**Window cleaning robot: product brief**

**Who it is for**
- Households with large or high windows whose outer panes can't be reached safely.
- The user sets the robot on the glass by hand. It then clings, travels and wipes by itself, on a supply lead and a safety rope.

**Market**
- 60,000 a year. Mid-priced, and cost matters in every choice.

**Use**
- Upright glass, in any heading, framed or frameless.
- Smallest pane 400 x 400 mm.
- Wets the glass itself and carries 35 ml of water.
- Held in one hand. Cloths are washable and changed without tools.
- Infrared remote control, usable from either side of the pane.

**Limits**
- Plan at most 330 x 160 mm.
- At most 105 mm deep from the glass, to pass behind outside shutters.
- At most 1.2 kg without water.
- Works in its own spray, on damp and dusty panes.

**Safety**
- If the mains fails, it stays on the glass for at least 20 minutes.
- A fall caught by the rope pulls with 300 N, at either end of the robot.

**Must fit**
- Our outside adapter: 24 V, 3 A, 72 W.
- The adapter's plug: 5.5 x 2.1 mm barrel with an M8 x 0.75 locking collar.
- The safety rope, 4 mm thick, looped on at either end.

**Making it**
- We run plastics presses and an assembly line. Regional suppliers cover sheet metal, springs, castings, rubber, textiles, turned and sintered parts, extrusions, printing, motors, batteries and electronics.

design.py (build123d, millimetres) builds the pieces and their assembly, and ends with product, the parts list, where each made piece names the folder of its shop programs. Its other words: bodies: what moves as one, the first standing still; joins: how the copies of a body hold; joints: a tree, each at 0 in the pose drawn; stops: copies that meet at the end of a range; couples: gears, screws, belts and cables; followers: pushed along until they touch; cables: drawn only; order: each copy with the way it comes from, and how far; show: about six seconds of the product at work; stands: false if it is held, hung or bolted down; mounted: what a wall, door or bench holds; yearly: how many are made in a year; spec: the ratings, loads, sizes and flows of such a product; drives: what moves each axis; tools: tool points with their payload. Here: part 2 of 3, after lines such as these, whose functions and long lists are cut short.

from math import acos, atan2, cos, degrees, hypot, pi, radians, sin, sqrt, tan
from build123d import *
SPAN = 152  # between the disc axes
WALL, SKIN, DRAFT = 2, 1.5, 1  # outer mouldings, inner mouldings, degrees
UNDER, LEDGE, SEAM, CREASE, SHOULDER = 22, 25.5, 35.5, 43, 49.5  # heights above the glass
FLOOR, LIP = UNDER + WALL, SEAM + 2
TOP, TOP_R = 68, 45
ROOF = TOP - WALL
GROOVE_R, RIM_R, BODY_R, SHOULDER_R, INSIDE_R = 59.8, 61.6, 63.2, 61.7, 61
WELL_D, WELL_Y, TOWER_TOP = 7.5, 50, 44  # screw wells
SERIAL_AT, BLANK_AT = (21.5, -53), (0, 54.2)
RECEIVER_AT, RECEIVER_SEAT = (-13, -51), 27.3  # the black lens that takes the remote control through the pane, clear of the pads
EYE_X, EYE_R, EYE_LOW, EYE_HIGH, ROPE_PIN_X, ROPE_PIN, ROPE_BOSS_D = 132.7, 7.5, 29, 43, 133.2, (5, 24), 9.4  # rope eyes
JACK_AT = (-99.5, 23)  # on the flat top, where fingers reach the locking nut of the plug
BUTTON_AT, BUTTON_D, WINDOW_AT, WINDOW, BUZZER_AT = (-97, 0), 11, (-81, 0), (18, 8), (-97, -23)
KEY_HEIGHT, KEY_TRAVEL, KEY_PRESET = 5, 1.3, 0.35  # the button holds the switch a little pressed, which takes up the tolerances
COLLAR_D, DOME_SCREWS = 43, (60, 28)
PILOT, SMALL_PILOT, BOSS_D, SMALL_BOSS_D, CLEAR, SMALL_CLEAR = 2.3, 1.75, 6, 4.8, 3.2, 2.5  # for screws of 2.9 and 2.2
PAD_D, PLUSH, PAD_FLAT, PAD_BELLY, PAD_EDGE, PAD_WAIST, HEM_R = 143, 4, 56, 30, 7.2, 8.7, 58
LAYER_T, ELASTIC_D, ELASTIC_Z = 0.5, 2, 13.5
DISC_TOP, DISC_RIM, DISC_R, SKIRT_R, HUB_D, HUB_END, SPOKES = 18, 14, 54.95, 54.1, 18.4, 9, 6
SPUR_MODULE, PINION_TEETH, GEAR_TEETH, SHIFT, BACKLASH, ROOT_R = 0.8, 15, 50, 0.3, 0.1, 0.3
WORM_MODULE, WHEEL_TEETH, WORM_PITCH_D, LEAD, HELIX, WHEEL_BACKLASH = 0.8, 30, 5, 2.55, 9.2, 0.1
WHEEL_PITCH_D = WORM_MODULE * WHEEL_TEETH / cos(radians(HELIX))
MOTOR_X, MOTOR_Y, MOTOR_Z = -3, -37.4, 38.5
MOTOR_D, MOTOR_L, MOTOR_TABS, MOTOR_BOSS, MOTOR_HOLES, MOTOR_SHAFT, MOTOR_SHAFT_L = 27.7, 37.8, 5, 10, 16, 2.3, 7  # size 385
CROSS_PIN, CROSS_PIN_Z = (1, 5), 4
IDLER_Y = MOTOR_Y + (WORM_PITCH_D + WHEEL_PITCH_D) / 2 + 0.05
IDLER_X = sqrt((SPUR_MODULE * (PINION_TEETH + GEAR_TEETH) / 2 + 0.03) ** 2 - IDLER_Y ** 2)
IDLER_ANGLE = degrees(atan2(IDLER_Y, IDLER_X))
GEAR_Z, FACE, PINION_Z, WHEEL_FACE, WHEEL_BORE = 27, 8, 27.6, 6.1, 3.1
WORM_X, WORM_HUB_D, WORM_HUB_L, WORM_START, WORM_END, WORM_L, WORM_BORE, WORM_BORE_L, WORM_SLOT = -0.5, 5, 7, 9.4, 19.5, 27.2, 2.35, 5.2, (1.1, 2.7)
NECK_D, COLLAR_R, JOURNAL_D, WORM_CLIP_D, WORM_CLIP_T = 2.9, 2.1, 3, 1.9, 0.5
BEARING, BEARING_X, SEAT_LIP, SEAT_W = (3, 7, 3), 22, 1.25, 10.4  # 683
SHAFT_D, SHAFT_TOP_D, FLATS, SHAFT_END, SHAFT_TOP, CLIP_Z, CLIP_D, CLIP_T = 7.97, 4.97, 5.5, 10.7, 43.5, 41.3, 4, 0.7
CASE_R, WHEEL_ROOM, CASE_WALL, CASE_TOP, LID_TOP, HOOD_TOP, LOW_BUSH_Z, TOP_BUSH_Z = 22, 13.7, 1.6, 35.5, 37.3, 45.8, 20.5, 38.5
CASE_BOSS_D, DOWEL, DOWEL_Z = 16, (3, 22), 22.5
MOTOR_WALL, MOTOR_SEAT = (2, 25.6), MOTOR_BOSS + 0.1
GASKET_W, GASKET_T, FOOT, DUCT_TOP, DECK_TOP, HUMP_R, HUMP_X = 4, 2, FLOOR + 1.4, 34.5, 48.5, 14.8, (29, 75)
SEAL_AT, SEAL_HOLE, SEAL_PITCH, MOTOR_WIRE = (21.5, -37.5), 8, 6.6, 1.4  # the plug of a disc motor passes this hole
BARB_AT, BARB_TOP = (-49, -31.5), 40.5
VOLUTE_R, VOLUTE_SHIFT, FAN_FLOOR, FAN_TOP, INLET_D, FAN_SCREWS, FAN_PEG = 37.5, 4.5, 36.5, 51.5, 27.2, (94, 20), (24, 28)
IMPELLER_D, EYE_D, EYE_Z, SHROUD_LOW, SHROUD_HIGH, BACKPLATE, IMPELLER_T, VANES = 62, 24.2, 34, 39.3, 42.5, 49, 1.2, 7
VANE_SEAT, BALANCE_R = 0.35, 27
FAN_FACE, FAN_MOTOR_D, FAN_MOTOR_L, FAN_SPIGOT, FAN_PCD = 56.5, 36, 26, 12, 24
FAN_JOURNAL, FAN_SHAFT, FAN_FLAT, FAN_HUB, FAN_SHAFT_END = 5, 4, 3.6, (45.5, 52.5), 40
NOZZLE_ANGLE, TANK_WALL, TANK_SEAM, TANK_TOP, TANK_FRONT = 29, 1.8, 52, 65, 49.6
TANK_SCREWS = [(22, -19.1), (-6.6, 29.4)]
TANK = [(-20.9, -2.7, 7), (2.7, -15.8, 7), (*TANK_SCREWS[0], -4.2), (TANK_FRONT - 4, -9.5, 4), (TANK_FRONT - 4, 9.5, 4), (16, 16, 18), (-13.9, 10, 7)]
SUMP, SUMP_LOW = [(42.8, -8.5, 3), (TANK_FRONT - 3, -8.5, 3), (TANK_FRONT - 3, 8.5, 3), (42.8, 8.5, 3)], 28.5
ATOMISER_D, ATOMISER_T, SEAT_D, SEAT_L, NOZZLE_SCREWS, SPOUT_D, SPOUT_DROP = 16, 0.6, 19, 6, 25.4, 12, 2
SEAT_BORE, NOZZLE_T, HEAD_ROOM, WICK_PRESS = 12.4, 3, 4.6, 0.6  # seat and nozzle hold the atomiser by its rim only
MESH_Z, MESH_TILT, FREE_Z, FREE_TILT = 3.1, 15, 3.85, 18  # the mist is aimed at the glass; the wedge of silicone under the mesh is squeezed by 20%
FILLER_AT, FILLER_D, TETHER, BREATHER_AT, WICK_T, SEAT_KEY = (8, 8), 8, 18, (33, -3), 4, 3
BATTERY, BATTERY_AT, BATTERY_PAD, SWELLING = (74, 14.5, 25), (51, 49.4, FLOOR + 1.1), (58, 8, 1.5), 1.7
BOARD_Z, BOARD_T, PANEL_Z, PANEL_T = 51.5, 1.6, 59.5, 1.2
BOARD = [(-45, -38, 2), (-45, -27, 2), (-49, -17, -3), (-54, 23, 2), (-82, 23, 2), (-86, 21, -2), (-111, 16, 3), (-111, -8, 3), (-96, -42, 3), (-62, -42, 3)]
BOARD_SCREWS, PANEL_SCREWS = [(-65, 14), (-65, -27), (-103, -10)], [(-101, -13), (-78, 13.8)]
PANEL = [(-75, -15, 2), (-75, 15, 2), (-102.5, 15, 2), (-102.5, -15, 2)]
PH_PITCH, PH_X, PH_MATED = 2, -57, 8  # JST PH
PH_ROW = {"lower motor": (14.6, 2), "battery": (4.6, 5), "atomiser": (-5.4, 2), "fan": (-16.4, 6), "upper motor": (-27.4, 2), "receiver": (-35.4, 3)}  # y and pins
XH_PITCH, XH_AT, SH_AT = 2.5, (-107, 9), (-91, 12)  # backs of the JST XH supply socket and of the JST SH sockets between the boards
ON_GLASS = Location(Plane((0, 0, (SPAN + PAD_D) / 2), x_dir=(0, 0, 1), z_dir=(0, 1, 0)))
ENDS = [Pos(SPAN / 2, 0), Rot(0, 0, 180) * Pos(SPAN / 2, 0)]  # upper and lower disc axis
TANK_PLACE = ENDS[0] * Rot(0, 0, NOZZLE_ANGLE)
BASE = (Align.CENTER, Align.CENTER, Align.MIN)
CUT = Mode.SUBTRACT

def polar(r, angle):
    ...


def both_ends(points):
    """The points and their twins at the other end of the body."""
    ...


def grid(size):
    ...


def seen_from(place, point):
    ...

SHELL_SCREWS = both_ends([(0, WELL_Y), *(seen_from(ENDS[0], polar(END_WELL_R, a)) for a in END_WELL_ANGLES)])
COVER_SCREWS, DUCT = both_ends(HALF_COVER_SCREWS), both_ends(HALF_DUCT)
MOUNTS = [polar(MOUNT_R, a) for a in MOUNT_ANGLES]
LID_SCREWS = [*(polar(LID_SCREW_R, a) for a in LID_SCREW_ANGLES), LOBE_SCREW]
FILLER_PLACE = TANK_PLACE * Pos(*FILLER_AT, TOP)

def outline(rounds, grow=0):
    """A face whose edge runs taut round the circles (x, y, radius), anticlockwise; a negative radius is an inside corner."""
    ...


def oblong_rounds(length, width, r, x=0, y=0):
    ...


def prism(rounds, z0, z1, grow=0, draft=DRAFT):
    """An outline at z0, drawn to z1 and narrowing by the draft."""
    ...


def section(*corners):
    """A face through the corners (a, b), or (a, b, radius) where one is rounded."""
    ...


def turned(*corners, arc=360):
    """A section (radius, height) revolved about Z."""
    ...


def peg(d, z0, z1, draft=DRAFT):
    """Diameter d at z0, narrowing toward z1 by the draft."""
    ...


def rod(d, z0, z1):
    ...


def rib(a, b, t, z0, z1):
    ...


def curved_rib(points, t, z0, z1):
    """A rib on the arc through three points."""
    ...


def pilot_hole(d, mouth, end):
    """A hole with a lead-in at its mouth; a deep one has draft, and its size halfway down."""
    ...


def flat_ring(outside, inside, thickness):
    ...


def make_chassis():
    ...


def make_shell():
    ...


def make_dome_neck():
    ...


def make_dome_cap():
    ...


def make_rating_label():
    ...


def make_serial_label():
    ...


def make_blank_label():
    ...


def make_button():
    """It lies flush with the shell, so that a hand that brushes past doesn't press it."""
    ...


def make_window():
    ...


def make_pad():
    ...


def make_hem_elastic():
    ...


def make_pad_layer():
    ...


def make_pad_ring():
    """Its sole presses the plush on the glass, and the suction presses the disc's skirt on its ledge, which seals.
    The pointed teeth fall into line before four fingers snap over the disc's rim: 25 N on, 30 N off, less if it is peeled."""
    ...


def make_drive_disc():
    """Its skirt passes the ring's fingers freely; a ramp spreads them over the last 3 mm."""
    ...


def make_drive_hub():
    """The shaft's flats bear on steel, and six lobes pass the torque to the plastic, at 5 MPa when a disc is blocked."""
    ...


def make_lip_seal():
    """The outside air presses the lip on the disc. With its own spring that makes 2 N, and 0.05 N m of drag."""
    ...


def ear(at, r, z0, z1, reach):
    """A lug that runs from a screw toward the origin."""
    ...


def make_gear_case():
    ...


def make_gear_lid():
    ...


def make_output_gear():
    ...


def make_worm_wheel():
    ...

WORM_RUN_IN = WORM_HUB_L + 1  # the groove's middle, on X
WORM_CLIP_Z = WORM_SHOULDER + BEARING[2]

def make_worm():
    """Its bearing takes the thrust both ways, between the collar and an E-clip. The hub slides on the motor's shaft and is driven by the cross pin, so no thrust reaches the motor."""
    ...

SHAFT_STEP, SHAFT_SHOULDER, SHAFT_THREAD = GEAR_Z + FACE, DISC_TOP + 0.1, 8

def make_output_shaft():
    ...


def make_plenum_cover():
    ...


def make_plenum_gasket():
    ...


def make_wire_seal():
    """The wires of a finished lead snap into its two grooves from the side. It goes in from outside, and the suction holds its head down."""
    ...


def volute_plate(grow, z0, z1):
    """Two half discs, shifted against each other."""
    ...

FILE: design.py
def volute_rib(r, start, end, t, z0, z1):
    return curved_rib([seen_from(Pos(0, VOLUTE_SHIFT), polar(r, a)) for a in (start, (start + end) / 2, end)], t, z0, z1)


def make_fan_housing():
    with BuildPart() as housing:
        add(volute_plate(SKIN + 0.3, FAN_FLOOR, FAN_FLOOR + SKIN))
        with PolarLocations(0, 2):  # each wall starts as the tongue of the other's outlet
            add(volute_rib(VOLUTE_R + SKIN / 2, -88, 88, SKIN + 0.2, FAN_FLOOR + 1, FAN_TOP))
        add(peg(INLET_D + 2 * SKIN, FAN_FLOOR, DUCT_TOP - SKIN))
        add(peg(INLET_D, DUCT_TOP - SKIN, FAN_FLOOR + SKIN, -DRAFT), mode=CUT)
        with Locations(*both_ends([FAN_PEG])):
            add(pilot_hole(2.7, FAN_FLOOR, FAN_FLOOR + SKIN), mode=CUT)
    return housing.part


def make_fan_lid():
    top, crown = FAN_TOP + WALL, FAN_MOTOR_D / 2
    with BuildPart() as lid:
        add(volute_plate(SKIN + 1.5, FAN_TOP, top))
        for x, y in grid(FAN_SCREWS):
            add(ear((x, y), 3.4, FAN_TOP, top, 13))
            add(rib((0.38 * x, 0.38 * y), (0.91 * x, 0.91 * y), 1.3, top - 0.5, FAN_FACE - 0.5))
        with PolarLocations(0, 2):  # lips round the housing's walls
            add(volute_rib(VOLUTE_R + SKIN + 0.75, -80, 80, 1.2, FAN_TOP + 0.5, FAN_TOP - 1))
        add(turned((0, top), (crown + 3, top), (crown, FAN_FACE), (0, FAN_FACE)))
        add(turned((0, FAN_TOP), (crown + 2, FAN_TOP), (crown - 1, FAN_FACE - WALL), (0, FAN_FACE - WALL)), mode=CUT)
        with BuildSketch(Plane.XY.offset(FAN_TOP)):
            Circle(FAN_SPIGOT / 2 + 0.1)
            with PolarLocations(FAN_PCD / 2, 3):
                Circle(1.7)
            with GridLocations(*FAN_SCREWS, 2, 2):
                Circle(CLEAR / 2)
        extrude(amount=FAN_FACE - FAN_TOP, mode=CUT)
    return lid.part


def vanes(grow=0):
    """Down to the floor of their seats in the shroud."""
    tip, eye, seat = IMPELLER_D / 2, EYE_D / 2, IMPELLER_T - VANE_SEAT
    with BuildPart() as row:
        with PolarLocations(0, VANES):
            add(curved_rib([polar(eye + 2, 0), polar(22, -38), polar(tip - 0.9, -62)], IMPELLER_T + 0.1 + 2 * grow, BACKPLATE + 0.5, SHROUD_LOW))
        add(turned((0, EYE_Z), (tip, EYE_Z), (tip, SHROUD_HIGH + seat), (eye + 0.1, SHROUD_LOW + seat), (0, SHROUD_LOW + seat)), mode=CUT)
    return row.part


def make_impeller():
    """Its bore is 0.04 tight, which centres it on the shaft. The welded rotor is balanced there to G 6.3, by nicking the bead on its back."""
    tip, back, bore = IMPELLER_D / 2, BACKPLATE + IMPELLER_T, FAN_SHAFT / 2 - 0.02
    with BuildPart() as impeller:
        add(vanes())
        add(turned((0, FAN_HUB[0]), (3.6, FAN_HUB[0]), (4, BACKPLATE, 2), (tip, BACKPLATE), (tip, back), (BALANCE_R + 0.8, back), (BALANCE_R + 0.6, back + 0.6), (BALANCE_R - 0.6, back + 0.6),
                   (BALANCE_R - 0.8, back), (4.1, back), (4, FAN_HUB[1]), (0, FAN_HUB[1])))
        with BuildSketch(Plane.XY.offset(FAN_HUB[0])):
            Circle(bore)
            with Locations((FAN_FLAT - FAN_SHAFT / 2 + 0.02, 0)):
                Rectangle(2, FAN_SHAFT, align=(Align.MIN, Align.CENTER), mode=CUT)
        extrude(amount=FAN_HUB[1] - FAN_HUB[0], mode=CUT)
        add(turned((0, FAN_HUB[1]), (FAN_SHAFT / 2 + 0.2, FAN_HUB[1]), (0, FAN_HUB[1] - 2)), mode=CUT)  # lead-in
    return impeller.part


def make_impeller_shroud():
    """Seven grooves centre it on the vanes while it is welded. Its neck runs 4 mm deep in the inlet, with a gap of 0.4."""
    tip, eye = IMPELLER_D / 2, EYE_D / 2
    with BuildPart() as shroud:
        add(turned((eye, EYE_Z), (eye + IMPELLER_T - 0.1, EYE_Z), (eye + IMPELLER_T, SHROUD_LOW + 0.2, 0.5), (tip + 1, SHROUD_HIGH + 0.15), (tip + 1, SHROUD_HIGH + IMPELLER_T),
                   (tip, SHROUD_HIGH + IMPELLER_T), (eye + 0.1, SHROUD_LOW + IMPELLER_T, 1)))
        add(vanes(0.03), mode=CUT)
    return shroud.part


def make_fan_gasket():
    """It lies near the housing's walls, where the floor can't bend away from it."""
    return flat_ring(2 * VOLUTE_R - 8, 2 * VOLUTE_R - 16, 3)


# ---- Spray
SPRAY_AXIS = Pos(TANK_FRONT, 0, SEAM) * Rot(0, 90, 0)  # Z out of the tank's front, X toward the glass


def nozzle_plan():
    ring = (0, 0, SEAT_D / 2 + SKIN)
    return [ring, (0, NOZZLE_SCREWS / 2, 2.6), ring, (0, -NOZZLE_SCREWS / 2, 2.6)]


def mesh_place(z=MESH_Z, tilt=MESH_TILT):
    return Pos(0, 0, z) * Rot(0, tilt, 0)


def make_tank():
    floor = DECK_TOP + TANK_WALL
    with BuildPart() as front:  # carries the atomiser
        with BuildSketch(Plane.YZ.offset(TANK_FRONT)):
            add(section((-16.2, FLOOR + 0.4, 3), (16.2, FLOOR + 0.4, 3), (16.6, DECK_TOP + 0.5), (-16.6, DECK_TOP + 0.5)))
        extrude(amount=-TANK_WALL)
        split(bisect_by=Plane((TANK_FRONT - TANK_WALL, 0, DECK_TOP + 1), z_dir=(1, 0, tan(radians(0.6)))))
    with BuildPart() as tank:
        add(prism(TANK, TANK_SEAM, DECK_TOP))
        add(prism(TANK, TANK_SEAM, TANK_SEAM + 1, -TANK_WALL / 2))  # step for the lid
        add(prism(SUMP, DECK_TOP + 0.5, SUMP_LOW, -0.15, 0.6))
        for at in TANK_SCREWS:
            add(ear(at, 3.3, TANK_SEAM, TANK_SEAM - SKIN, 7))
        add(front.part)
        with Locations(SPRAY_AXIS):
            add(peg(SEAT_D + 2 * SKIN, 0, SEAT_L))
            with GridLocations(0, NOZZLE_SCREWS, 1, 2):
                add(peg(SMALL_BOSS_D + 0.2, 0, SEAT_L))
                add(pilot_hole(SMALL_PILOT, SEAT_L, 0.3), mode=CUT)
            add(peg(SEAT_D + 0.2, SEAT_L, 0), mode=CUT)
            add(prism(oblong_rounds(4, SEAT_KEY + 0.2, 0.3, SEAT_D / 2 + 0.5), 0, SEAT_L, draft=-DRAFT), mode=CUT)  # clocks the atomiser's seat
            add(rod(7, 0, -TANK_WALL - 1), mode=CUT)
        add(prism(TANK, TANK_SEAM + 1, floor, -TANK_WALL), mode=CUT)
        add(prism(SUMP, floor, SUMP_LOW + TANK_WALL, -TANK_WALL - 0.1, 0.6), mode=CUT)
        for x in (-12, 10, 32):  # pinch the wick
            for y in (1, -1):
                add(rib((x - 2, y * (WICK_T / 2 + 0.3)), (x + 2, y * (WICK_T / 2 + 0.3)), 1.2, floor - 0.5, floor + 4))
        with Locations(*TANK_SCREWS):
            add(rod(CLEAR, TANK_SEAM - SKIN, TANK_SEAM), mode=CUT)
    return tank.part


def tank_dome(inset, low=TANK_SEAM):
    """The lid's body, sloped at the nose to pass under the shell."""
    with BuildPart() as body:
        add(prism(TANK, low, TANK_TOP + 1, -inset))
        add(turned((0, low - 1), (60, low - 1), (60, TANK_SEAM - 0.5), (56 - 1.4 * inset, TANK_SEAM), (43 - 0.4 * inset, TANK_TOP - inset), (0, TANK_TOP - inset)), mode=Mode.INTERSECT)
    return body.part


def make_tank_lid():
    with BuildPart() as lid:
        add(tank_dome(0))
        add(tank_dome(TANK_WALL), mode=CUT)
        add(prism(TANK, TANK_SEAM, TANK_SEAM + 1.1, -TANK_WALL / 2 + 0.05), mode=CUT)
        with Locations(FILLER_AT):
            add(peg(FILLER_D + 2 * TANK_WALL, TANK_TOP, TOP - 0.2))
            add(pilot_hole(FILLER_D, TOP - 0.2, TANK_TOP - TANK_WALL), mode=CUT)
        with Locations((FILLER_AT[0] + TETHER, FILLER_AT[1])):  # room for the head of the plug's tether
            add(peg(10, TANK_TOP - 1, TANK_TOP - TANK_WALL - 1.2))
            add(peg(6.5, TANK_TOP, TANK_TOP - 1.5), mode=CUT)
        with Locations(BREATHER_AT):  # lets air in as the water is used
            add(rod(2, TANK_TOP - TANK_WALL, TANK_TOP), mode=CUT)
    return lid.part


def make_filler_plug():
    with BuildPart() as plug:
        with BuildSketch():
            Circle(FILLER_D / 2 + 3.5)
            with Locations((-8, 0)):
                Circle(3.5)  # tab to lift it by
            with Locations((TETHER / 2, 0)):
                Rectangle(TETHER, 3)
            with Locations((TETHER, 0)):
                Circle(3)
        extrude(amount=1.5)
        add(turned((FILLER_D / 2 + 0.25, 0), (FILLER_D / 2 + 0.25, -4.5), (FILLER_D / 2 - 0.3, -5.5), (FILLER_D / 2 - 1.2, -5.5), (FILLER_D / 2 - 1.4, 0)))
        with Locations((TETHER, 0)):  # its mushroom head stays behind the shell
            add(turned((0, 0), (1.55, 0), (1.55, -WALL), (2.4, -WALL), (2.4, -WALL - 0.7), (1, -WALL - 2.2), (0, -WALL - 2.2)))
    return plug.part


def make_filler_gasket():
    """Squeezed by a third between the tank and the shell, so that what overflows runs off outside."""
    neck = FILLER_D + 2 * TANK_WALL
    return flat_ring(neck + 8, neck, 1.5)


def make_atomiser_seat():
    with BuildPart() as pocket:
        add(rod(ATOMISER_D + 0.2, 0, 2 * SEAT_L))
        split(bisect_by=Plane(mesh_place(FREE_Z, FREE_TILT)))
    with BuildPart() as seat:
        add(turned((SEAT_BORE / 2, 0), (SEAT_D / 2, 0), (SEAT_D / 2, SEAT_L - 0.1), (SEAT_BORE / 2, SEAT_L - 0.1)))
        add(prism(oblong_rounds(2.4, SEAT_KEY, 0.5, SEAT_D / 2 + 0.3), 0, SEAT_L - 0.1))  # key: the wedge goes in one way only
        add(pocket.part, mode=CUT)
    return seat.part


def make_nozzle():
    end, r = BODY_R - TANK_FRONT - 0.5, SPOUT_D / 2
    with BuildPart() as nozzle:
        add(peg(ATOMISER_D - 0.6, SEAT_L, 0))  # presses the atomiser on its seat
        split(bisect_by=Plane(mesh_place()).offset(ATOMISER_T))
        add(peg(SEAT_BORE, 0, SEAT_L), mode=CUT)
        add(prism(nozzle_plan(), SEAT_L, SEAT_L + NOZZLE_T))
        with PolarLocations(NOZZLE_SCREWS / 2, 2, start_angle=90):  # the screws' heads are sunk, to clear the chassis's wall
            add(peg(HEAD_ROOM, SEAT_L + SKIN, SEAT_L + NOZZLE_T, -DRAFT), mode=CUT)
            add(prism(oblong_rounds(4, 10, 0.5, 2), SEAT_L + SKIN, SEAT_L + NOZZLE_T, draft=-DRAFT), mode=CUT)
        with Locations((SPOUT_DROP, 0)):
            add(peg(SPOUT_D, SEAT_L + SKIN, end))
            add(turned((0, SEAT_L), (r - 1.4, SEAT_L), (r - 1.2, end), (0, end)), mode=CUT)
        with Locations((-ATOMISER_D / 2 - 1.5, 0, SEAT_L)):  # way for the leads
            Box(8, 2.6, 2 * NOZZLE_T, mode=CUT)
        with GridLocations(0, NOZZLE_SCREWS, 1, 2):
            add(rod(SMALL_CLEAR, SEAT_L, SEAT_L + SKIN), mode=CUT)
    return nozzle.part


def make_wick():
    """Its leg leans on the back wall of the sump, which keeps its tip pressed on the mesh."""
    floor, leg = DECK_TOP + TANK_WALL, SUMP[0][0] - SUMP[0][2] + TANK_WALL + 0.2
    tip, slant = TANK_FRONT + MESH_Z + WICK_PRESS, 2.1 * tan(radians(MESH_TILT))
    with BuildPart() as wick:
        with BuildSketch():
            add(section((-24, floor, 1), (leg, floor, 0.5), (leg, SEAM - 2.1, 1), (tip - slant, SEAM - 2.1, 0.5), (tip + slant, SEAM + 2.1, 0.5),
                        (leg + 4.2, SEAM + 2.1, 0.5), (leg + 4.2, floor + 5, 1), (-24, floor + 5, 1)))
        extrude(amount=WICK_T)
    return wick.part


# ---- Boards and battery pads
def bare_board(rounds, holes, thickness):
    with BuildPart() as board:
        with BuildSketch():
            add(outline(rounds))
            with Locations(*holes):
                Circle(SMALL_CLEAR / 2, mode=CUT)
        extrude(amount=thickness)
    return board.part


def make_main_board():
    return bare_board(BOARD, BOARD_SCREWS, BOARD_T)


def make_upper_board():
    return bare_board(PANEL, PANEL_SCREWS, PANEL_T)


def make_battery_pad():
    with BuildPart() as pad:
        with BuildSketch():
            RectangleRounded(*BATTERY_PAD[:2], 1)
        extrude(amount=BATTERY_PAD[2])
    return pad.part


# ---- Bought parts
def pan_screw(d, length, head_d, head_h, tip):
    with BuildPart() as screw:
        add(turned((0, -length), (0.1 * d if tip > d / 2 else d / 2 - tip, -length), (d / 2, tip - length), (d / 2, 0), (head_d / 2, 0), (head_d / 2, head_h, 0.5 * head_h), (0, head_h)))
        with BuildSketch(Plane.XY.offset(head_h)):
            Rectangle(0.55 * head_d, 0.12 * head_d)
            Rectangle(0.12 * head_d, 0.55 * head_d)
        extrude(amount=-0.6 * head_h, mode=CUT)
    return screw.part


def make_tapping_screw(d, length):
    return pan_screw(d, length, 1.9 * d, 0.83 * d, 0.8 * d)


def make_machine_screw(d, length):
    return pan_screw(d, length, 5.6, 2.4, 0.3)


def make_dowel(d, length):
    with BuildPart() as pin:
        Cylinder(d / 2, length, align=BASE)
        chamfer(pin.edges().filter_by(GeomType.CIRCLE), d / 10)
    return pin.part


def make_bush(bore, outside, length, flange, t):
    with BuildPart() as bush:
        add(turned((bore / 2, t - length), (outside / 2, t - length), (outside / 2, 0), (flange / 2, 0), (flange / 2, t), (bore / 2, t)))
        rims = bush.edges().filter_by(GeomType.CIRCLE).group_by(Axis.Z)
        chamfer(rims[0] + rims[-1], 0.2)
    return bush.part


def make_e_clip(outside, groove, mouth, thickness):
    with BuildPart() as clip:
        with BuildSketch():
            Circle(outside / 2)
            Circle(groove / 2, mode=CUT)
            Rectangle(outside, mouth, align=(Align.MIN, Align.CENTER), mode=CUT)
        extrude(amount=thickness)
    return clip.part


def make_inner_ring():
    return flat_ring(4.3, BEARING[0], BEARING[2])


def make_outer_ring():
    """With its balls and shields."""
    r, width = BEARING[1] / 2, BEARING[2]
    return turned((2.2, 0.3), (2.85, 0.3), (2.85, 0), (r, 0), (r, width), (2.85, width), (2.85, width - 0.3), (2.2, width - 0.3))


def make_button_screw():
    """ISO 7380, M2.5 x 5."""
    with BuildPart() as screw:
        add(turned((0, -5), (1, -5), (1.25, -4.75), (1.25, 0), (2.35, 0), (2.35, 0.35), (1.5, 1.4, 1.5), (0, 1.4)))
        with BuildSketch(Plane.XY.offset(1.4)):
            RegularPolygon(0.75, 6, major_radius=False)
        extrude(amount=-0.9, mode=CUT)
    return screw.part


def make_disc_motor():
    with BuildPart() as motor:
        add(turned((MOTOR_SHAFT / 2 + 0.02, 2), (MOTOR_BOSS / 2, 2), (MOTOR_BOSS / 2, 0), (MOTOR_D / 2, 0, 0.9), (MOTOR_D / 2, 5.5 - MOTOR_L), (MOTOR_D / 2 - 0.5, 5.5 - MOTOR_L),
                   (MOTOR_D / 2 - 0.5, -MOTOR_L), (MOTOR_BOSS / 2, -MOTOR_L), (MOTOR_BOSS / 2, -MOTOR_L - 2.5), (0, -MOTOR_L - 2.5), (0, -12), (MOTOR_SHAFT / 2 + 0.02, -12)))
        with Locations((0.33 * MOTOR_D, 0, -MOTOR_L - MOTOR_TABS), (-0.33 * MOTOR_D, 0, -MOTOR_L - MOTOR_TABS)):
            Box(0.4, 2.8, MOTOR_TABS, align=BASE)  # terminals
        with GridLocations(MOTOR_HOLES, 0, 2, 1):
            add(rod(2.5, 0, -4), mode=CUT)
    return motor.part


def make_disc_motor_shaft():
    with BuildPart() as shaft:
        add(rod(MOTOR_SHAFT, -11.9, MOTOR_SHAFT_L))
        chamfer(shaft.edges().group_by(Axis.Z)[-1], 0.2)
        with Locations((0, 0, CROSS_PIN_Z)):
            Cylinder(CROSS_PIN[0] / 2, CROSS_PIN[1], rotation=(0, 90, 0))
    return shaft.part


def make_fan_motor():
    r = FAN_MOTOR_D / 2
    with BuildPart() as motor:
        add(turned((FAN_JOURNAL / 2 + 0.03, -2), (FAN_SPIGOT / 2, -2), (FAN_SPIGOT / 2, 0), (r, 0, 0.6), (r, 8), (r - 0.4, 8), (r - 0.4, 8.6), (r, 8.6), (r, FAN_MOTOR_L, 3),
                   (0, FAN_MOTOR_L), (0, 20), (FAN_JOURNAL / 2 + 0.03, 20)))
        with PolarLocations(FAN_PCD / 2, 3):
            add(rod(3, 0, 6.5), mode=CUT)
        with Locations((-r, 0, 4.5)):
            Box(4, 9, 3.5)  # the leads' outlet
    return motor.part


def make_fan_motor_shaft():
    """A shoulder, a seat with a flat, and an M3 end for the impeller's nut."""
    step, r = FAN_HUB[0] + 0.3, FAN_SHAFT / 2
    with BuildPart() as shaft:
        add(turned((0, FAN_SHAFT_END), (1.2, FAN_SHAFT_END), (1.5, FAN_SHAFT_END + 0.3), (1.5, step), (r, step), (r, FAN_HUB[1]), (FAN_JOURNAL / 2, FAN_HUB[1]), (FAN_JOURNAL / 2, FAN_FACE + 19.9), (0, FAN_FACE + 19.9)))
        with Locations((FAN_FLAT - r, 0, step)):
            Box(2, FAN_SHAFT, FAN_HUB[1] - step, align=(Align.MIN, Align.CENTER, Align.MIN), mode=CUT)
    return shaft.part


def make_lock_nut():
    with BuildPart() as nut:
        with BuildSketch():
            RegularPolygon(2.75, 6, major_radius=False)
        extrude(amount=4)
        add(turned((1.5, 0), (2.7, 0), (3.25, 0.34), (3.25, 2.06), (2.7, 2.4), (2.6, 2.4), (2.6, 3.6), (2.2, 4), (1.5, 4)), mode=Mode.INTERSECT)
    return nut.part


def make_battery():
    with BuildPart() as pack:
        Box(*BATTERY, align=BASE)
        fillet(pack.edges().filter_by(Axis.X), 3)
    return pack.part


def make_atomiser():
    with BuildPart() as disc:
        add(turned((0, 0), (ATOMISER_D / 2, 0), (ATOMISER_D / 2, ATOMISER_T), (4, ATOMISER_T), (4, 0.15), (0, 0.15)))  # piezo ring on a steel mesh
    return disc.part


def make_receiver():
    with BuildPart() as receiver:
        add(turned((0, 0), (2.9, 0), (2.9, 1), (2.5, 1), (2.5, 8.6, 2.4), (0, 8.6)))
        with GridLocations(1.9, 0, 3, 1):
            Box(0.5, 0.5, 4, align=(Align.CENTER, Align.CENTER, Align.MAX))
    return receiver.part


def make_supply_socket():
    """Barrel socket 5.5 x 2.1. It goes in from inside with its lead on; the plug's nut screws onto the thread above its own."""
    with BuildPart() as jack:
        add(turned((0, -8), (3.3, -8), (3.3, -6), (4, -6), (4, -1.5), (5.3, -1.5), (5.3, 0), (4, 0), (4, 7.6), (3.6, 8), (2.85, 8), (2.85, -2), (1, -2), (1, 6.5, 0.6), (0, 6.5)))
        with Locations((0, 1.6, -11), (0, -1.6, -11)):
            Box(2, 0.4, 3, align=BASE)
    return jack.part


def make_socket_nut():
    with BuildPart() as nut:
        with BuildSketch():
            RegularPolygon(5.5, 6, major_radius=False)
            Circle(4, mode=CUT)
        extrude(amount=2)
    return nut.part


def make_pressure_sensor():
    with BuildPart() as sensor:
        Box(7, 7, 3.5, align=(Align.CENTER, Align.CENTER, Align.MAX))
        add(rod(3.2, -3.5, -9.5))
        add(rod(1, -4, -9.5), mode=CUT)
    return sensor.part


def make_switch():
    with BuildPart() as body:
        Box(6, 6, 3, align=BASE)
        with GridLocations(7.4, 4.5, 2, 2):
            Box(1.6, 0.7, 0.3, align=BASE)
        add(rod(3.7, 1, 3), mode=CUT)
    return body.part


def make_switch_plunger():
    return rod(3.5, 1 + KEY_TRAVEL - KEY_PRESET, KEY_HEIGHT - KEY_PRESET)


def make_socket(length, depth, height):
    """A shrouded header, open along Z, with a keyway in one wall."""
    with BuildPart() as socket:
        Box(length, depth, height, align=BASE)
        with Locations((0, 0, 1.5)):
            Box(length - 1, depth - 1, height, align=BASE, mode=CUT)
        with Locations((0, depth / 2, 2)):
            Box(length - 4, 1.2, height, align=BASE, mode=CUT)
    return socket.part


def make_plug(length, depth, height, mated):
    with BuildPart() as plug:
        with Locations((0, 0, 1.5)):
            Box(length - 1, depth - 1, mated - 1.5, align=BASE)
        with Locations((0, depth / 2 - 0.5, 2.2)):
            Box(length - 4.2, 1, mated - 2.2, align=BASE)  # key
        with Locations((0, 0, height + 0.8)):
            Box(length, depth - 0.2, mated - height - 0.8, align=BASE)  # grip
    return plug.part


PH = {pins: (PH_PITCH * (pins - 1) + 3.9, 4.5, 6) for _, pins in PH_ROW.values()}
XH, SH = (12.4, 6.1, 7), (9, 2.9, 4.25)

# ---- Places
BOARD_TOP, PANEL_TOP = BOARD_Z + BOARD_T, PANEL_Z + PANEL_T
FLIP = Rot(180, 0, 0)
DISCS = [ON_GLASS * end * Rot(0, 0, IDLER_ANGLE) for end in ENDS]  # a gear tooth points at the pinion
DRIVES = [ON_GLASS * end for end in ENDS]
ON_MOTOR = Location(Plane((0, MOTOR_Y, MOTOR_Z), x_dir=(0, 1, 0), z_dir=(1, 0, 0)))
WHEEL_STEP = 360 / WHEEL_TEETH
WHEEL_GAP_X = IDLER_X + WHEEL_PITCH_D / 2 * radians((IDLER_ANGLE + 90) % WHEEL_STEP - WHEEL_STEP / 2)
WORM_TURN = 360 * (WORM_X + WORM_RUN_IN + LEAD / 2 - WHEEL_GAP_X) / LEAD  # brings the thread into that gap
ON_TANK = ON_GLASS * TANK_PLACE
PH_PLACES = {pins: [ON_GLASS * Pos(PH_X, y, BOARD_TOP) * Rot(0, 0, 90) for y, n in PH_ROW.values() if n == pins] for pins in PH}
XH_PLACE = ON_GLASS * Location(Plane((*XH_AT, BOARD_TOP + XH[1] / 2), x_dir=(0, -1, 0), z_dir=(-1, 0, 0)))
SH_PLACES = [ON_GLASS * Location(Plane((*SH_AT, z + SH[1] / 2), x_dir=(-1, 0, 0), z_dir=(0, 1, 0))) for z in (BOARD_TOP, PANEL_TOP)]


def placed(piece, frames, points=((0, 0),), z=0, turn=Rot()):
    return [frame * Pos(*at, z) * turn * piece for frame in frames for at in points]


if __name__ == "__main__":
    body, tank = [ON_GLASS], [ON_TANK]
    screw, small_screw, layer, hub = make_tapping_screw(2.9, 9.5), make_tapping_screw(2.2, 6.5), make_pad_layer(), make_drive_hub()
    on_motors = [drive * ON_MOTOR for drive in DRIVES]
    assembly = Compound(children=[
        ON_GLASS * make_chassis(),  # Chassis-1
        ON_GLASS * make_shell(),  # Shell-1
        ON_GLASS * make_dome_neck(),  # Dome neck-1
        ON_GLASS * make_dome_cap(),  # Dome cap-1
        ON_GLASS * Pos(0, 0, UNDER) * make_rating_label(),  # Rating label-1
        ON_GLASS * Pos(*SERIAL_AT, UNDER) * make_serial_label(),  # Serial label-1
        ON_GLASS * Pos(*BLANK_AT, UNDER) * make_blank_label(),  # Blank label-1
        ON_GLASS * Pos(*RECEIVER_AT, RECEIVER_SEAT + 1) * FLIP * make_receiver(),  # Receiver-1
        *placed(make_dowel(*ROPE_PIN), body, both_ends([(ROPE_PIN_X, 0)]), FLOOR),  # Rope pin
        *placed(screw, body, SHELL_SCREWS, TOWER_TOP - WALL, FLIP),  # Shell screw
        *placed(screw, body, grid(DOME_SCREWS), ROOF, FLIP),  # Dome screw
        *placed(make_pad(), DISCS),  # Pad
        *placed(make_hem_elastic(), DISCS, z=ELASTIC_Z),  # Hem elastic
        *placed(layer, DISCS, z=PLUSH),  # Blue layer
        *placed(layer, DISCS, z=PLUSH + LAYER_T),  # Pale layer
        *placed(layer, DISCS, z=PLUSH + 2 * LAYER_T),  # Woven layer
        *placed(make_pad_ring(), DISCS),  # Pad ring
        *placed(make_drive_disc(), DISCS),  # Drive disc
        *placed(hub, DISCS, z=DISC_TOP, turn=FLIP),  # Disc hub

        *placed(make_machine_screw(3, 8), DISCS, z=HUB_END, turn=FLIP),  # Disc screw
        *placed(make_lip_seal(), DRIVES),  # Lip seal
        *placed(make_output_shaft(), DISCS),  # Output shaft
        *placed(make_output_gear(), DISCS),  # Output gear
        *placed(hub, DISCS, z=GEAR_Z),  # Gear hub
        *placed(flat_ring(14, 8, 0.5), DISCS, z=DISC_TOP),  # Thrust washer
        *placed(flat_ring(10, 5, 0.5), DISCS, z=CLIP_Z - 0.5),  # Clip washer
        *placed(make_e_clip(9, CLIP_D, 3.34, CLIP_T), DRIVES, z=CLIP_Z, turn=Rot(0, 0, IDLER_ANGLE)),  # E-clip
        *placed(make_gear_case(), DRIVES),  # Gear case
        *placed(make_gear_lid(), DRIVES),  # Gear lid
        *placed(make_bush(8, 12, 8, 16, 2), DRIVES, z=LOW_BUSH_Z, turn=FLIP),  # Main bush
        *placed(make_bush(5, 9, 5, 13, 2), DRIVES, z=TOP_BUSH_Z),  # Top bush
        *placed(make_inner_ring(), on_motors, z=BEARING_X),  # Worm bearing inner
        *placed(make_outer_ring(), on_motors, z=BEARING_X),  # Worm bearing outer
        *placed(make_e_clip(4.5, WORM_CLIP_D, 1.56, WORM_CLIP_T), on_motors, z=WORM_X + WORM_CLIP_Z),  # Worm clip
        *placed(make_dowel(*DOWEL), DRIVES, [(IDLER_X, IDLER_Y)], DOWEL_Z),  # Wheel pin
        *placed(make_worm_wheel(), DRIVES, [(IDLER_X, IDLER_Y)], turn=Rot(0, 0, IDLER_ANGLE)),  # Worm wheel
        *placed(make_worm(), on_motors, z=WORM_X, turn=Rot(0, 0, WORM_TURN)),  # Worm
        *placed(make_disc_motor(), on_motors, z=MOTOR_X),  # Disc motor
        *placed(make_disc_motor_shaft(), on_motors, z=MOTOR_X, turn=Rot(0, 0, WORM_TURN)),  # Disc motor shaft
        *placed(make_button_screw(), on_motors, both_ends([(MOTOR_HOLES / 2, 0)]), MOTOR_X + MOTOR_WALL[0]),  # Motor screw
        *placed(make_tapping_screw(2.2, 9.5), DRIVES, LID_SCREWS, LID_TOP),  # Lid screw
        *placed(screw, DRIVES, MOUNTS, CASE_TOP),  # Drive screw
        ON_GLASS * Pos(0, 0, FLOOR) * make_plenum_gasket(),  # Plenum gasket-1
        ON_GLASS * make_plenum_cover(),  # Plenum cover-1
        *placed(make_wire_seal(), body, both_ends([SEAL_AT]), DUCT_TOP),  # Wire seal
        *placed(screw, body, COVER_SCREWS, DUCT_TOP),  # Cover screw
        ON_GLASS * Pos(0, 0, DUCT_TOP) * make_fan_gasket(),  # Fan gasket-1
        ON_GLASS * make_fan_housing(),  # Fan housing-1
        ON_GLASS * make_fan_lid(),  # Fan lid-1
        ON_GLASS * make_impeller(),  # Impeller-1
        ON_GLASS * make_impeller_shroud(),  # Impeller shroud-1
        ON_GLASS * Pos(0, 0, FAN_FACE) * make_fan_motor(),  # Fan motor-1
        ON_GLASS * make_fan_motor_shaft(),  # Fan motor shaft-1
        ON_GLASS * Pos(0, 0, FAN_HUB[0] - 0.5) * flat_ring(7, 3.2, 0.5),  # Impeller washer-1
        ON_GLASS * Pos(0, 0, FAN_HUB[0] - 0.5) * FLIP * make_lock_nut(),  # Impeller nut-1
        *placed(make_machine_screw(3, 8), body, [polar(FAN_PCD / 2, a) for a in (0, 120, 240)], FAN_FACE - WALL, FLIP),  # Fan motor screw
        *placed(screw, body, grid(FAN_SCREWS), FAN_TOP + WALL),  # Fan screw
        ON_TANK * make_tank(),  # Tank-1
        ON_TANK * make_tank_lid(),  # Tank lid-1
        ON_TANK * Pos(*BREATHER_AT, TANK_TOP) * rod(8, 0, 0.2),  # Breather-1
        ON_TANK * Pos(0, WICK_T / 2, 0) * Rot(90, 0, 0) * make_wick(),  # Wick-1
        ON_TANK * SPRAY_AXIS * make_atomiser_seat(),  # Atomiser seat-1
        ON_TANK * SPRAY_AXIS * mesh_place() * make_atomiser(),  # Atomiser-1
        ON_TANK * SPRAY_AXIS * make_nozzle(),  # Nozzle-1
        *placed(small_screw, [ON_TANK * SPRAY_AXIS], both_ends([(0, NOZZLE_SCREWS / 2)]), SEAT_L + SKIN),  # Nozzle screw
        *placed(screw, tank, TANK_SCREWS, TANK_SEAM),  # Tank screw
        ON_GLASS * FILLER_PLACE * make_filler_plug(),  # Filler plug-1
        ON_TANK * Pos(*FILLER_AT, TANK_TOP) * make_filler_gasket(),  # Filler gasket-1
        ON_GLASS * Pos(*BATTERY_AT) * make_battery(),  # Battery-1
        *placed(make_battery_pad(), [ON_GLASS * Pos(0, 0, FLOOR), ON_GLASS * Pos(0, -1.3, BATTERY_AT[2] + BATTERY[2])], [BATTERY_AT[:2]]),  # Battery pad
        ON_GLASS * Pos(0, 0, BOARD_Z) * make_main_board(),  # Main board-1
        *placed(small_screw, body, BOARD_SCREWS, BOARD_TOP),  # Board screw
        ON_GLASS * Pos(*BARB_AT, BOARD_Z) * make_pressure_sensor(),  # Pressure sensor-1
        ON_GLASS * Pos(*BARB_AT, DUCT_TOP + 1) * flat_ring(5, 3, 11.5),  # Pressure tube-1
        *placed(make_socket(*PH[2]), PH_PLACES[2]),  # Two-pin socket
        *placed(make_plug(*PH[2], PH_MATED), PH_PLACES[2]),  # Two-pin plug
        *placed(make_socket(*PH[3]), PH_PLACES[3]),  # Receiver socket
        *placed(make_plug(*PH[3], PH_MATED), PH_PLACES[3]),  # Receiver plug
        *placed(make_socket(*PH[5]), PH_PLACES[5]),  # Battery socket
        *placed(make_plug(*PH[5], PH_MATED), PH_PLACES[5]),  # Battery plug
        *placed(make_socket(*PH[6]), PH_PLACES[6]),  # Fan socket
        *placed(make_plug(*PH[6], PH_MATED), PH_PLACES[6]),  # Fan plug
        XH_PLACE * make_socket(*XH),  # Inlet socket-1
        XH_PLACE * make_plug(*XH, 9.3),  # Inlet plug-1
        *placed(make_socket(*SH), SH_PLACES),  # Link socket
        *placed(make_plug(*SH, 6.3), SH_PLACES),  # Link plug
        ON_GLASS * Pos(0, 0, PANEL_Z) * make_upper_board(),  # Upper board-1
        *placed(small_screw, body, PANEL_SCREWS, PANEL_Z, FLIP),  # Upper board screw
        ON_GLASS * Pos(*BUTTON_AT, PANEL_TOP) * make_switch(),  # Key switch-1
        ON_GLASS * Pos(*BUTTON_AT, PANEL_TOP) * make_switch_plunger(),  # Key plunger-1
        ON_GLASS * Pos(*BUTTON_AT) * make_button(),  # Button-1
        ON_GLASS * Pos(*WINDOW_AT) * make_window(),  # Window-1
        ON_GLASS * Pos(*JACK_AT, ROOF) * make_supply_socket(),  # Supply socket-1
        ON_GLASS * Pos(*JACK_AT, TOP) * Rot(0, 0, 45) * make_socket_nut(),  # Socket nut-1
    ])


# ---- The product
OUT, IN = (0, 0, 1), (0, 0, -1)  # away from the glass, and toward it
DRIVE_NAMES = ("upper", "lower")
RATIO = WHEEL_TEETH * GEAR_TEETH / PINION_TEETH


def at(point, frame=ON_GLASS):
    return [round(v, 3) for v in (frame * Pos(*point)).position]


def way(vector, frame=ON_GLASS):
    return [round(b - a, 4) for a, b in zip(frame.position, (frame * Pos(*vector)).position)]


def copies(name, count, first=1):
    return [f"{name}-{k}" for k in range(first, first + count)]


def put(names, side=OUT, travel=60, frame=ON_GLASS):
    return {"put": names if isinstance(names, list) else [names], "from": way(side, frame), "travel": travel}


def made(folder, material, finish, **more):
    return {"folder": folder, "material": material, "finish": finish, **more}


def bought(name, material, finish, grams, **more):
    return {"bought": name, "material": material, "finish": finish, "grams": grams, **more}


def thread(d, pitch, start, end, male=False):
    return {"male": male, "d": d, "pitch": pitch, "from": list(start), "to": list(end)}


def leads(colours, d, *path):
    """Wires side by side. Each station is a point, the heading there and the step from one wire to the next."""
    middle = (len(colours) - 1) / 2
    return [{"d": d, "finish": f"{colour} pvc", "through": [["body", at(Vector(point) + Vector(step) * (k - middle)), way(Vector(heading).normalized())] for point, heading, step in path]}
            for k, colour in enumerate(colours)]


def from_plug(name):
    y, top, step = PH_ROW[name][0], BOARD_TOP + PH_MATED, (0, PH_PITCH, 0)
    return ((PH_X, y, top), OUT, step), ((PH_X + 3.9, y, top + 3.9), (1, 0, 0), step)


def to_motor(s):
    """Down through a wire seal and up to the terminals; s is 1 for the upper drive and -1 for the lower."""
    x, y, tab = s * SEAL_AT[0], s * SEAL_AT[1], s * (SPAN / 2 + MOTOR_X - MOTOR_L - MOTOR_TABS / 2)
    pair, terminals = (0, SEAL_PITCH, 0), (0, 0.66 * MOTOR_D, 0)
    return [((x, y, DECK_TOP), IN, pair), ((x, y, DUCT_TOP - 3), IN, pair), (((x + tab) / 2, y, FLOOR + 2), (s, 0, 0), (0, 10, 0)), ((tab, y, DUCT_TOP - 2), OUT, terminals), ((tab, y, MOTOR_Z - 1.4), OUT, terminals)]


def in_tank(point):
    return seen_from(TANK_PLACE, point)


def drive_steps(k):
    """The teeth of worm, wheel and gear get 1.5 g of synthetic PTFE grease before the lid goes on."""
    frame, n = DRIVES[k - 1], lambda name: f"{name}-{k}"
    out_of_mesh = way((*polar(-1.3, IDLER_ANGLE), 0), frame)
    return [
        {"group": f"worm {k}", "steps": [{"put": [n("Worm")]}, put([n("Worm bearing inner"), n("Worm bearing outer")], (1, 0, 0), 10, frame), put(n("Worm clip"), (0, -1, 0), 10, frame)]},
        {"group": f"gear {k}", "steps": [{"put": [n("Output gear")]}, put(n("Gear hub"), IN, 15)]},
        {"group": f"gear lid {k}", "steps": [{"put": [n("Gear lid")]}, put(n("Top bush"), OUT, 15)]},
        {"group": f"drive {k}", "steps": [
            {"put": [n("Gear case")]}, put(n("Main bush"), IN, 15), put(n("Wheel pin"), OUT, 30), put(f"@worm {k}", OUT, 20),
            put([n("Disc motor"), n("Disc motor shaft")], (-1, 0, 0), 30, frame), put(copies("Motor screw", 2, 2 * k - 1), (1, 0, 0), 12, frame), put(f"@gear {k}", OUT, 25),
            {"put": [n("Worm wheel")], "path": [way((0, 0, 7)), way((0, 0, 20))], "lead": round(pi * WHEEL_PITCH_D / tan(radians(HELIX))), "at": at((IDLER_X, IDLER_Y, MOTOR_Z), frame),
             "aside": {n("Output gear"): out_of_mesh, n("Gear hub"): out_of_mesh}},  # the wheel turns as its slanted teeth pass the worm
            put(n("Output shaft"), IN, 40), put(f"@gear lid {k}", OUT, 20), put(copies("Lid screw", 3, 3 * k - 2), OUT, 20),
            put(n("Clip washer"), OUT, 10), put(n("E-clip"), (-1, 0, 0), 30, DISCS[k - 1])]},
        put(f"@drive {k}"), put(copies("Drive screw", 3, 3 * k - 2), OUT, 30)]


def disc_steps(k):
    n = lambda name: f"{name}-{k}"
    return [
        {"group": f"disc {k}", "steps": [{"put": [n("Drive disc")]}, put(n("Disc hub"), OUT, 15)]},
        put(n("Lip seal"), IN, 20), put(n("Thrust washer"), IN, 20), put(f"@disc {k}", IN, 20), put(n("Disc screw"), IN, 20),
        {"group": f"cloth {k}", "steps": [{"put": [n("Pad")]}, *(put(n(layer), OUT, 20) for layer in ("Blue layer", "Pale layer", "Woven layer")), {"put": [n("Hem elastic")], "in_place": "threaded"}]},
        {"group": f"pad {k}", "steps": [{"put": [n("Pad ring")]}, put(f"@cloth {k}", IN, 25)]},
        put(f"@pad {k}", IN, 25)]


ORDER = [
    {"put": ["Chassis-1"]}, put(["Receiver-1", *copies("Rope pin", 2)], OUT, 30), *drive_steps(1), *drive_steps(2), put("Plenum gasket-1"),
    put("Plenum cover-1"), put(copies("Cover screw", 8), OUT, 30), put(copies("Wire seal", 2), OUT, 25),  # the motors' plugs come up through the empty holes
    put("Battery pad-1"), put("Battery-1"), put("Battery pad-2"), put("Fan gasket-1"), put("Fan housing-1"),
    {"group": "impeller", "steps": [{"put": ["Impeller-1"]}, put("Impeller shroud-1", IN, 15)]},
    {"group": "fan", "steps": [{"put": ["Fan motor-1", "Fan motor shaft-1"]}, put("Fan lid-1", IN, 20), put(copies("Fan motor screw", 3), IN, 20), put("@impeller", IN, 20),
                               put("Impeller washer-1", IN, 20), put("Impeller nut-1", IN, 20)]},
    put("@fan"), put(copies("Fan screw", 4), OUT, 40), put("Pressure tube-1", OUT, 25),
    {"group": "main board", "steps": [{"put": ["Main board-1"]}, put([*copies("Two-pin socket", 3), "Receiver socket-1", "Battery socket-1", "Fan socket-1", "Inlet socket-1", "Link socket-1"], OUT, 15), put("Pressure sensor-1", IN, 15)]},
    put("@main board"), put(copies("Board screw", 3), OUT, 30),
    {"group": "tank", "steps": [
        {"put": ["Tank-1"]}, {"put": ["Wick-1"], "in_place": "threaded"}, put("Tank lid-1", OUT, 20), put(["Breather-1", "Filler gasket-1"], OUT, 10),
        *(put(name, (1, 0, 0), 20, ON_TANK) for name in ("Atomiser seat-1", "Atomiser-1", "Nozzle-1", copies("Nozzle screw", 2)))]},
    put("@tank"), put(copies("Tank screw", 2), OUT, 30),
    put([*copies("Two-pin plug", 3), "Receiver plug-1", "Fan plug-1"], OUT, 15),
    {"group": "dome", "steps": [{"put": ["Dome neck-1"]}, put("Dome cap-1", OUT, 15)]},
    {"group": "upper board", "steps": [{"put": ["Upper board-1"]}, put(["Key switch-1", "Key plunger-1"], OUT, 10), put("Link socket-2", OUT, 10), put("Link plug-2", (0, 1, 0), 10)]},
    {"group": "shell", "steps": [
        {"put": ["Shell-1"]}, put("Supply socket-1", IN, 40), put("Socket nut-1", OUT, 30), put(["Window-1", "Button-1"], IN, 40),
        put("@upper board", IN, 40), put(copies("Upper board screw", 2), IN, 40), put("@dome", OUT, 15), put(copies("Dome screw", 4), IN, 40)]},
    put("Inlet plug-1", (-1, 0, 0), 10), put("Link plug-1", (0, 1, 0), 10), put("Battery plug-1", OUT, 15),  # with the finished shell held on edge beside the chassis
    put("@shell"), put(copies("Shell screw", 6), IN, 40), put("Filler plug-1", OUT, 15), put(["Rating label-1", "Serial label-1", "Blank label-1"], IN, 15),
    *disc_steps(1), *disc_steps(2)]


def all_copies(steps):
    return [name for step in steps for name in (all_copies(step["steps"]) if "steps" in step else step["put"]) if name[0] != "@"]


DISC_PIECES = ["Pad", "Hem elastic", "Blue layer", "Pale layer", "Woven layer", "Pad ring", "Drive disc", "Disc hub", "Disc screw", "Thrust washer", "Output shaft", "Output gear", "Gear hub", "Clip washer", "E-clip"]
WORM_PIECES = ["Worm", "Worm bearing inner", "Worm clip", "Disc motor shaft"]
MOVING = {f"{name} {part}": [f"{piece}-{k}" for piece in pieces] for part, pieces in (("disc", DISC_PIECES), ("wheel", ["Worm wheel"]), ("worm", WORM_PIECES)) for k, name in enumerate(DRIVE_NAMES, 1)}
MOVING |= {"impeller": ["Impeller-1", "Impeller shroud-1", "Fan motor shaft-1", "Impeller washer-1", "Impeller nut-1"], "button": ["Button-1"], "plunger": ["Key plunger-1"]}

DISC_MOTOR = "brushed DC motor 385, 24 V, 10000 rpm, 20 mN m at 7000 rpm and 1 A, stall 70 mN m, closed can, shaft 2.3 x 7 with a cross pin, lead and plug"
FAN_MOTOR = "brushless blower motor 36 x 26, 12 to 24 V 45 W, 20000 rpm, with driver, speed signal, two ball bearings and an M3 shaft end"
KEY_SWITCH = "long-travel tactile switch 6 x 6 x 5, surface mount, 3.5 N, 1.3 travel"
SUPPLY_SOCKET = "DC barrel socket, panel 5.5 x 2.1, fitted from behind, M8 with locking collar, 24 V 5 A"
BRONZE = "sintered bronze SINT-A50, oil-soaked", "bronze, brass-coloured"
WHITE, SILVER, PAIR, POLES = "#d4d5d9 plastic", "#c4c5c9 plastic", ("red", "black"), ("red", "red", "black", "black")
STEP = 30  # degrees that the body swings in one step
STROKE = round(KEY_TRAVEL - KEY_PRESET, 2)

product = {
    "name": "Twin-disc window cleaning robot",
    "yearly": 60000,
    "pieces": {
        "Chassis": made("chassis", "PC-ABS", "#1d1d21 plastic"),
        "Shell": made("shell", "PC-ABS", WHITE),
        "Dome neck": made("dome_neck", "ABS", WHITE),
        "Dome cap": made("dome_cap", "ABS", WHITE),
        "Rating label": made("rating_label", "PET", SILVER),
        "Serial label": made("serial_label", "PET", SILVER),
        "Blank label": made("blank_label", "PET", "#e6e6ea plastic"),
        "Button": made("button", "ABS", "grey plastic"),
        "Window": made("window", "PC", "#202024 plastic"),
        "Pad": made("pad", "fabric", "#9c9ca1 fabric"),
        "Blue layer": made("pad_layer", "fabric", "#7f95ab fabric"),
        "Pale layer": made("pad_layer", "fabric", "#c2c3cb fabric"),
        "Woven layer": made("pad_layer", "fabric", "#4c4c50 fabric"),
        "Pad ring": made("pad_ring", "PP", "black plastic"),
        "Drive disc": made("drive_disc", "acetal (POM)", "black plastic"),
        "Lip seal": made("lip_seal", "rubber NBR", "black rubber"),
        **{name: made("drive_hub", "sintered stainless steel", "stainless steel") for name in ("Disc hub", "Gear hub")},
        "Gear case": made("gear_case", "PA6-GF30", "dark grey plastic"),
        "Gear lid": made("gear_lid", "PA6-GF30", "dark grey plastic"),
        "Output gear": made("output_gear", "PA6", "#e8dfc4 plastic"),
        "Worm wheel": made("worm_wheel", "acetal (POM)", "white plastic"),
        "Worm": made("worm", "brass C360", "brass"),
        "Output shaft": made("output_shaft", "stainless steel 420", "stainless steel", threads=[thread(3, 0.5, (0, 0, SHAFT_END), (0, 0, SHAFT_END + SHAFT_THREAD))]),
        "Plenum cover": made("plenum_cover", "ABS", "#e4ddd0 plastic"),
        "Plenum gasket": made("plenum_gasket", "foam", "black foam"),
        "Wire seal": made("wire_seal", "silicone", "black rubber"),
        "Fan housing": made("fan_housing", "ABS", "#e4ddd0 plastic"),
        "Fan lid": made("fan_lid", "ABS", "#e4ddd0 plastic"),
        "Impeller": made("impeller", "PA6-GF30", "dark grey plastic"),
        "Impeller shroud": made("impeller_shroud", "PA6-GF30", "dark grey plastic"),
        "Fan gasket": made("fan_gasket", "foam", "black foam"),
        "Tank": made("tank", "ABS", "#8fbfe6 plastic"),
        "Tank lid": made("tank_lid", "ABS", "#8fbfe6 plastic"),
        "Wick": made("wick", "felt", "white felt"),
        "Atomiser seat": made("atomiser_seat", "silicone", "white rubber"),
        "Nozzle": made("nozzle", "ABS", "black plastic"),
        "Filler plug": made("filler_plug", "silicone", "grey rubber"),
        "Filler gasket": made("filler_gasket", "foam", "black foam"),
        "Battery pad": made("battery_pad", "foam", "black foam"),
        "Main board": made("main_board", "FR4", "green"),
        "Upper board": made("upper_board", "FR4", "green"),
        "Disc motor": bought(DISC_MOTOR, "galvanised steel DX51D", "zinc steel", 74, threads=[thread(2.5, 0.45, (x, 0, 0), (x, 0, -4)) for x in (MOTOR_HOLES / 2, -MOTOR_HOLES / 2)]),
        "Disc motor shaft": bought(DISC_MOTOR, "steel", "steel", 0.7),
        "Fan motor": bought(FAN_MOTOR, "aluminium and copper", "aluminium", 82, threads=[thread(3, 0.5, (*polar(FAN_PCD / 2, a), 0), (*polar(FAN_PCD / 2, a), 6.5)) for a in (0, 120, 240)]),
        "Fan motor shaft": bought(FAN_MOTOR, "steel", "steel", 4.8, threads=[thread(3, 0.5, (0, 0, FAN_SHAFT_END), (0, 0, FAN_HUB[0] + 0.3), True)]),
        "Battery": bought("lithium polymer pack 4S, 14.8 V 650 mAh 10 C, with protection, balancer and thermistor, 74 x 25 x 14.5", "foil pouches in shrink sleeve", "blue plastic", 66),
        "Atomiser": bought("piezo mesh atomiser disc 16 mm, 108 kHz, 1.5 W", "piezo ceramic on stainless steel", "stainless steel", 0.7),
        "Receiver": bought("infrared receiver module, 38 kHz, 3.3 V, round 5 mm lens, three leads", "epoxy", "black plastic", 0.3),
        "Hem elastic": bought("braided elastic cord 2 mm, 270 long, sewn into a loop", "rubber", "grey fabric", 1),
        "Supply socket": bought(SUPPLY_SOCKET, "brass, nickel-plated", "nickel", 3.5, threads=[thread(8, 0.75, (0, 0, 8), (0, 0, 0), True)]),
        "Socket nut": bought(SUPPLY_SOCKET, "brass, nickel-plated", "nickel", 0.9, threads=[thread(8, 0.75, (0, 0, 0), (0, 0, 2))]),
        "Key switch": bought(KEY_SWITCH, "pa6", "black plastic", 0.25),
        "Key plunger": bought(KEY_SWITCH, "pom", "grey plastic", 0.03),
        "Pressure sensor": bought("pressure sensor XGZP6859D, -10 to 0 kPa, 3.3 V", "pps", "black plastic", 0.4),
        "Pressure tube": bought("silicone tube 3 x 5, 11.5 long", "silicone", "white rubber", 0.2),
        **{f"{name} {half}": bought(f"JST {series} connector, {pins} pins, header and crimp housing", "pa66", "white plastic", 0.2)
           for name, series, pins in (("Two-pin", "PH", 2), ("Receiver", "PH", 3), ("Battery", "PH", 5), ("Fan", "PH", 6), ("Inlet", "XH", 4), ("Link", "SH", 7)) for half in ("socket", "plug")},
        "Main bush": bought("flanged sintered bush 8 x 12 x 8, flange 16 x 2", *BRONZE, 4.48),
        "Top bush": bought("flanged sintered bush 5 x 9 x 5, flange 13 x 2", *BRONZE, 2.36),
        **{f"Worm bearing {ring}": {"bought": "BEARING 683"} for ring in ("inner", "outer")},
        "Thrust washer": bought("shim ring 8 x 14 x 0.5, stainless, DIN 988", "stainless spring steel 301", "stainless steel", 0.4),
        "Clip washer": bought("shim ring 5 x 10 x 0.5, stainless, DIN 988", "stainless spring steel 301", "stainless steel", 0.23),
        "Breather": bought("self-adhesive vent patch, 8 mm, water-tight membrane on a polyester backing", "PET", "white plastic", 0.01),
        "Impeller washer": {"bought": "ISO7089 M3"},
        "Impeller nut": {"bought": "ISO10511 M3"},
        "E-clip": {"bought": "DIN6799 4", "material": "stainless spring steel 301", "finish": "stainless steel"},
        "Worm clip": {"bought": "DIN6799 1.9", "material": "stainless spring steel 301", "finish": "stainless steel"},
        "Wheel pin": {"bought": "ISO2338 3x22"},
        "Rope pin": {"bought": "ISO2338 5x24", "material": "stainless steel 304", "finish": "stainless steel"},
        **{f"{name} screw": {"bought": "TAPPING 2.9x9.5"} for name in ("Shell", "Dome", "Drive", "Cover", "Fan", "Tank")},
        **{f"{name} screw": {"bought": "TAPPING 2.2x6.5"} for name in ("Nozzle", "Board", "Upper board")},
        "Lid screw": {"bought": "TAPPING 2.2x9.5"},
        # The machine screws come with a locking patch on their threads.
        "Motor screw": {"bought": "ISO7380 M2.5x5"},
        "Fan motor screw": {"bought": "ISO7045 M3x8"},
        "Disc screw": {"bought": "ISO7045 M3x8", "material": "stainless steel 304", "finish": "stainless steel"},
    },
    "bodies": {"upper disc": MOVING["upper disc"], "body": [name for name in all_copies(ORDER) if not any(name in names for names in MOVING.values())], **MOVING},
    "stands": False,
    "mounted": ["Pad-1"],  # nothing is fixed to the pane: 2.8 kPa presses each pad on it with 29 N
    "joins": [
        *([name, "Chassis-1", "glue"] for name in ("Rating label-1", "Serial label-1", "Blank label-1", "Plenum gasket-1", "Battery pad-1")),
        ["Fan gasket-1", "Plenum cover-1", "glue"], ["Receiver-1", "Chassis-1", "glue"], ["Dome cap-1", "Dome neck-1", "weld"], ["Window-1", "Shell-1", "weld"],
        *([f"{a}-{k}", f"{b}-{k}", how] for k in (1, 2) for a, b, how in (
            ("Blue layer", "Pad", "sew"), ("Pale layer", "Blue layer", "sew"), ("Woven layer", "Pale layer", "sew"), ("Hem elastic", "Pad", "sew"), ("Hem elastic", "Pad ring", "tie"),
            ("Pad ring", "Drive disc", "snap"), ("Disc hub", "Drive disc", "press"), ("Gear hub", "Output gear", "press"),
            ("Main bush", "Gear case", "press"), ("Wheel pin", "Gear case", "press"), ("Top bush", "Gear lid", "press"),
            ("Worm clip", "Worm", "snap"), ("E-clip", "Output shaft", "snap"))),
        *([f"{seal}-{k}", seat, "press"] for k in (1, 2) for seal, seat in (("Wire seal", "Plenum cover-1"), ("Lip seal", "Chassis-1"))),
        ["Impeller shroud-1", "Impeller-1", "weld"], ["Impeller-1", "Fan motor shaft-1", "press"], ["Breather-1", "Tank lid-1", "glue"], ["Filler gasket-1", "Tank lid-1", "glue"],
        ["Tank lid-1", "Tank-1", "weld"], ["Wick-1", "Tank-1", "press"], ["Filler plug-1", "Tank lid-1", "press"], ["Filler plug-1", "Shell-1", "snap"],
        ["Battery pad-1", "Battery-1", "glue"], ["Battery pad-2", "Battery-1", "glue"],
        ["Pressure tube-1", "Plenum cover-1", "press"], ["Pressure tube-1", "Pressure sensor-1", "press"],
        *([name, "Main board-1", "solder"] for name in (*copies("Two-pin socket", 3), "Receiver socket-1", "Battery socket-1", "Fan socket-1", "Inlet socket-1", "Link socket-1", "Pressure sensor-1")),
        ["Link socket-2", "Upper board-1", "solder"], ["Key switch-1", "Upper board-1", "solder"],
    ],
    "joints": [
        {"name": "upper disc", "type": "hinge", "on": "upper disc", "moves": "body", "at": at((0, 0, UNDER), DRIVES[0]), "axis": way(IN)},
        {"name": "lower disc", "type": "hinge", "on": "body", "moves": "lower disc", "at": at((0, 0, UNDER), DRIVES[1]), "axis": way(OUT)},
        {"name": "fan", "type": "hinge", "on": "body", "moves": "impeller", "at": at((0, 0, FAN_FACE)), "axis": way(OUT)},
        *({"name": f"{name} wheel", "type": "hinge", "on": "body", "moves": f"{name} wheel", "at": at((IDLER_X, IDLER_Y, MOTOR_Z), drive), "axis": way(OUT)} for name, drive in zip(DRIVE_NAMES, DRIVES)),
        *({"name": f"{name} worm", "type": "hinge", "on": "body", "moves": f"{name} worm", "at": at((0, MOTOR_Y, MOTOR_Z), drive), "axis": way((1, 0, 0), drive)} for name, drive in zip(DRIVE_NAMES, DRIVES)),
        {"name": "button", "type": "slide", "on": "body", "moves": "button", "at": at((*BUTTON_AT, ROOF)), "axis": way(IN), "range": [0, STROKE]},
        {"name": "plunger", "type": "slide", "on": "body", "moves": "plunger", "at": at((*BUTTON_AT, ROOF)), "axis": way(IN), "range": [0, STROKE]},
    ],
    "stops": [{"joint": "button", "at": 0, "between": ["Button-1", "Shell-1"]}, {"joint": "button", "at": STROKE, "between": ["Button-1", "Key plunger-1"]},
              {"joint": "plunger", "at": STROKE, "between": ["Key plunger-1", "Key switch-1"]}],
    "followers": [{"joint": "plunger", "between": ["Key plunger-1", "Button-1"], "toward": -1}],  # the switch's own dome pushes the button back
    "couples": [couple for k, name in enumerate(DRIVE_NAMES, 1) for couple in (
        {"follows": f"{name} wheel", "drive": f"{name} disc", "ratio": -GEAR_TEETH / PINION_TEETH, "between": [f"Worm wheel-{k}", f"Output gear-{k}"]},
        {"follows": f"{name} worm", "drive": f"{name} wheel", "ratio": -WHEEL_TEETH, "between": [f"Worm-{k}", f"Worm wheel-{k}"]})],
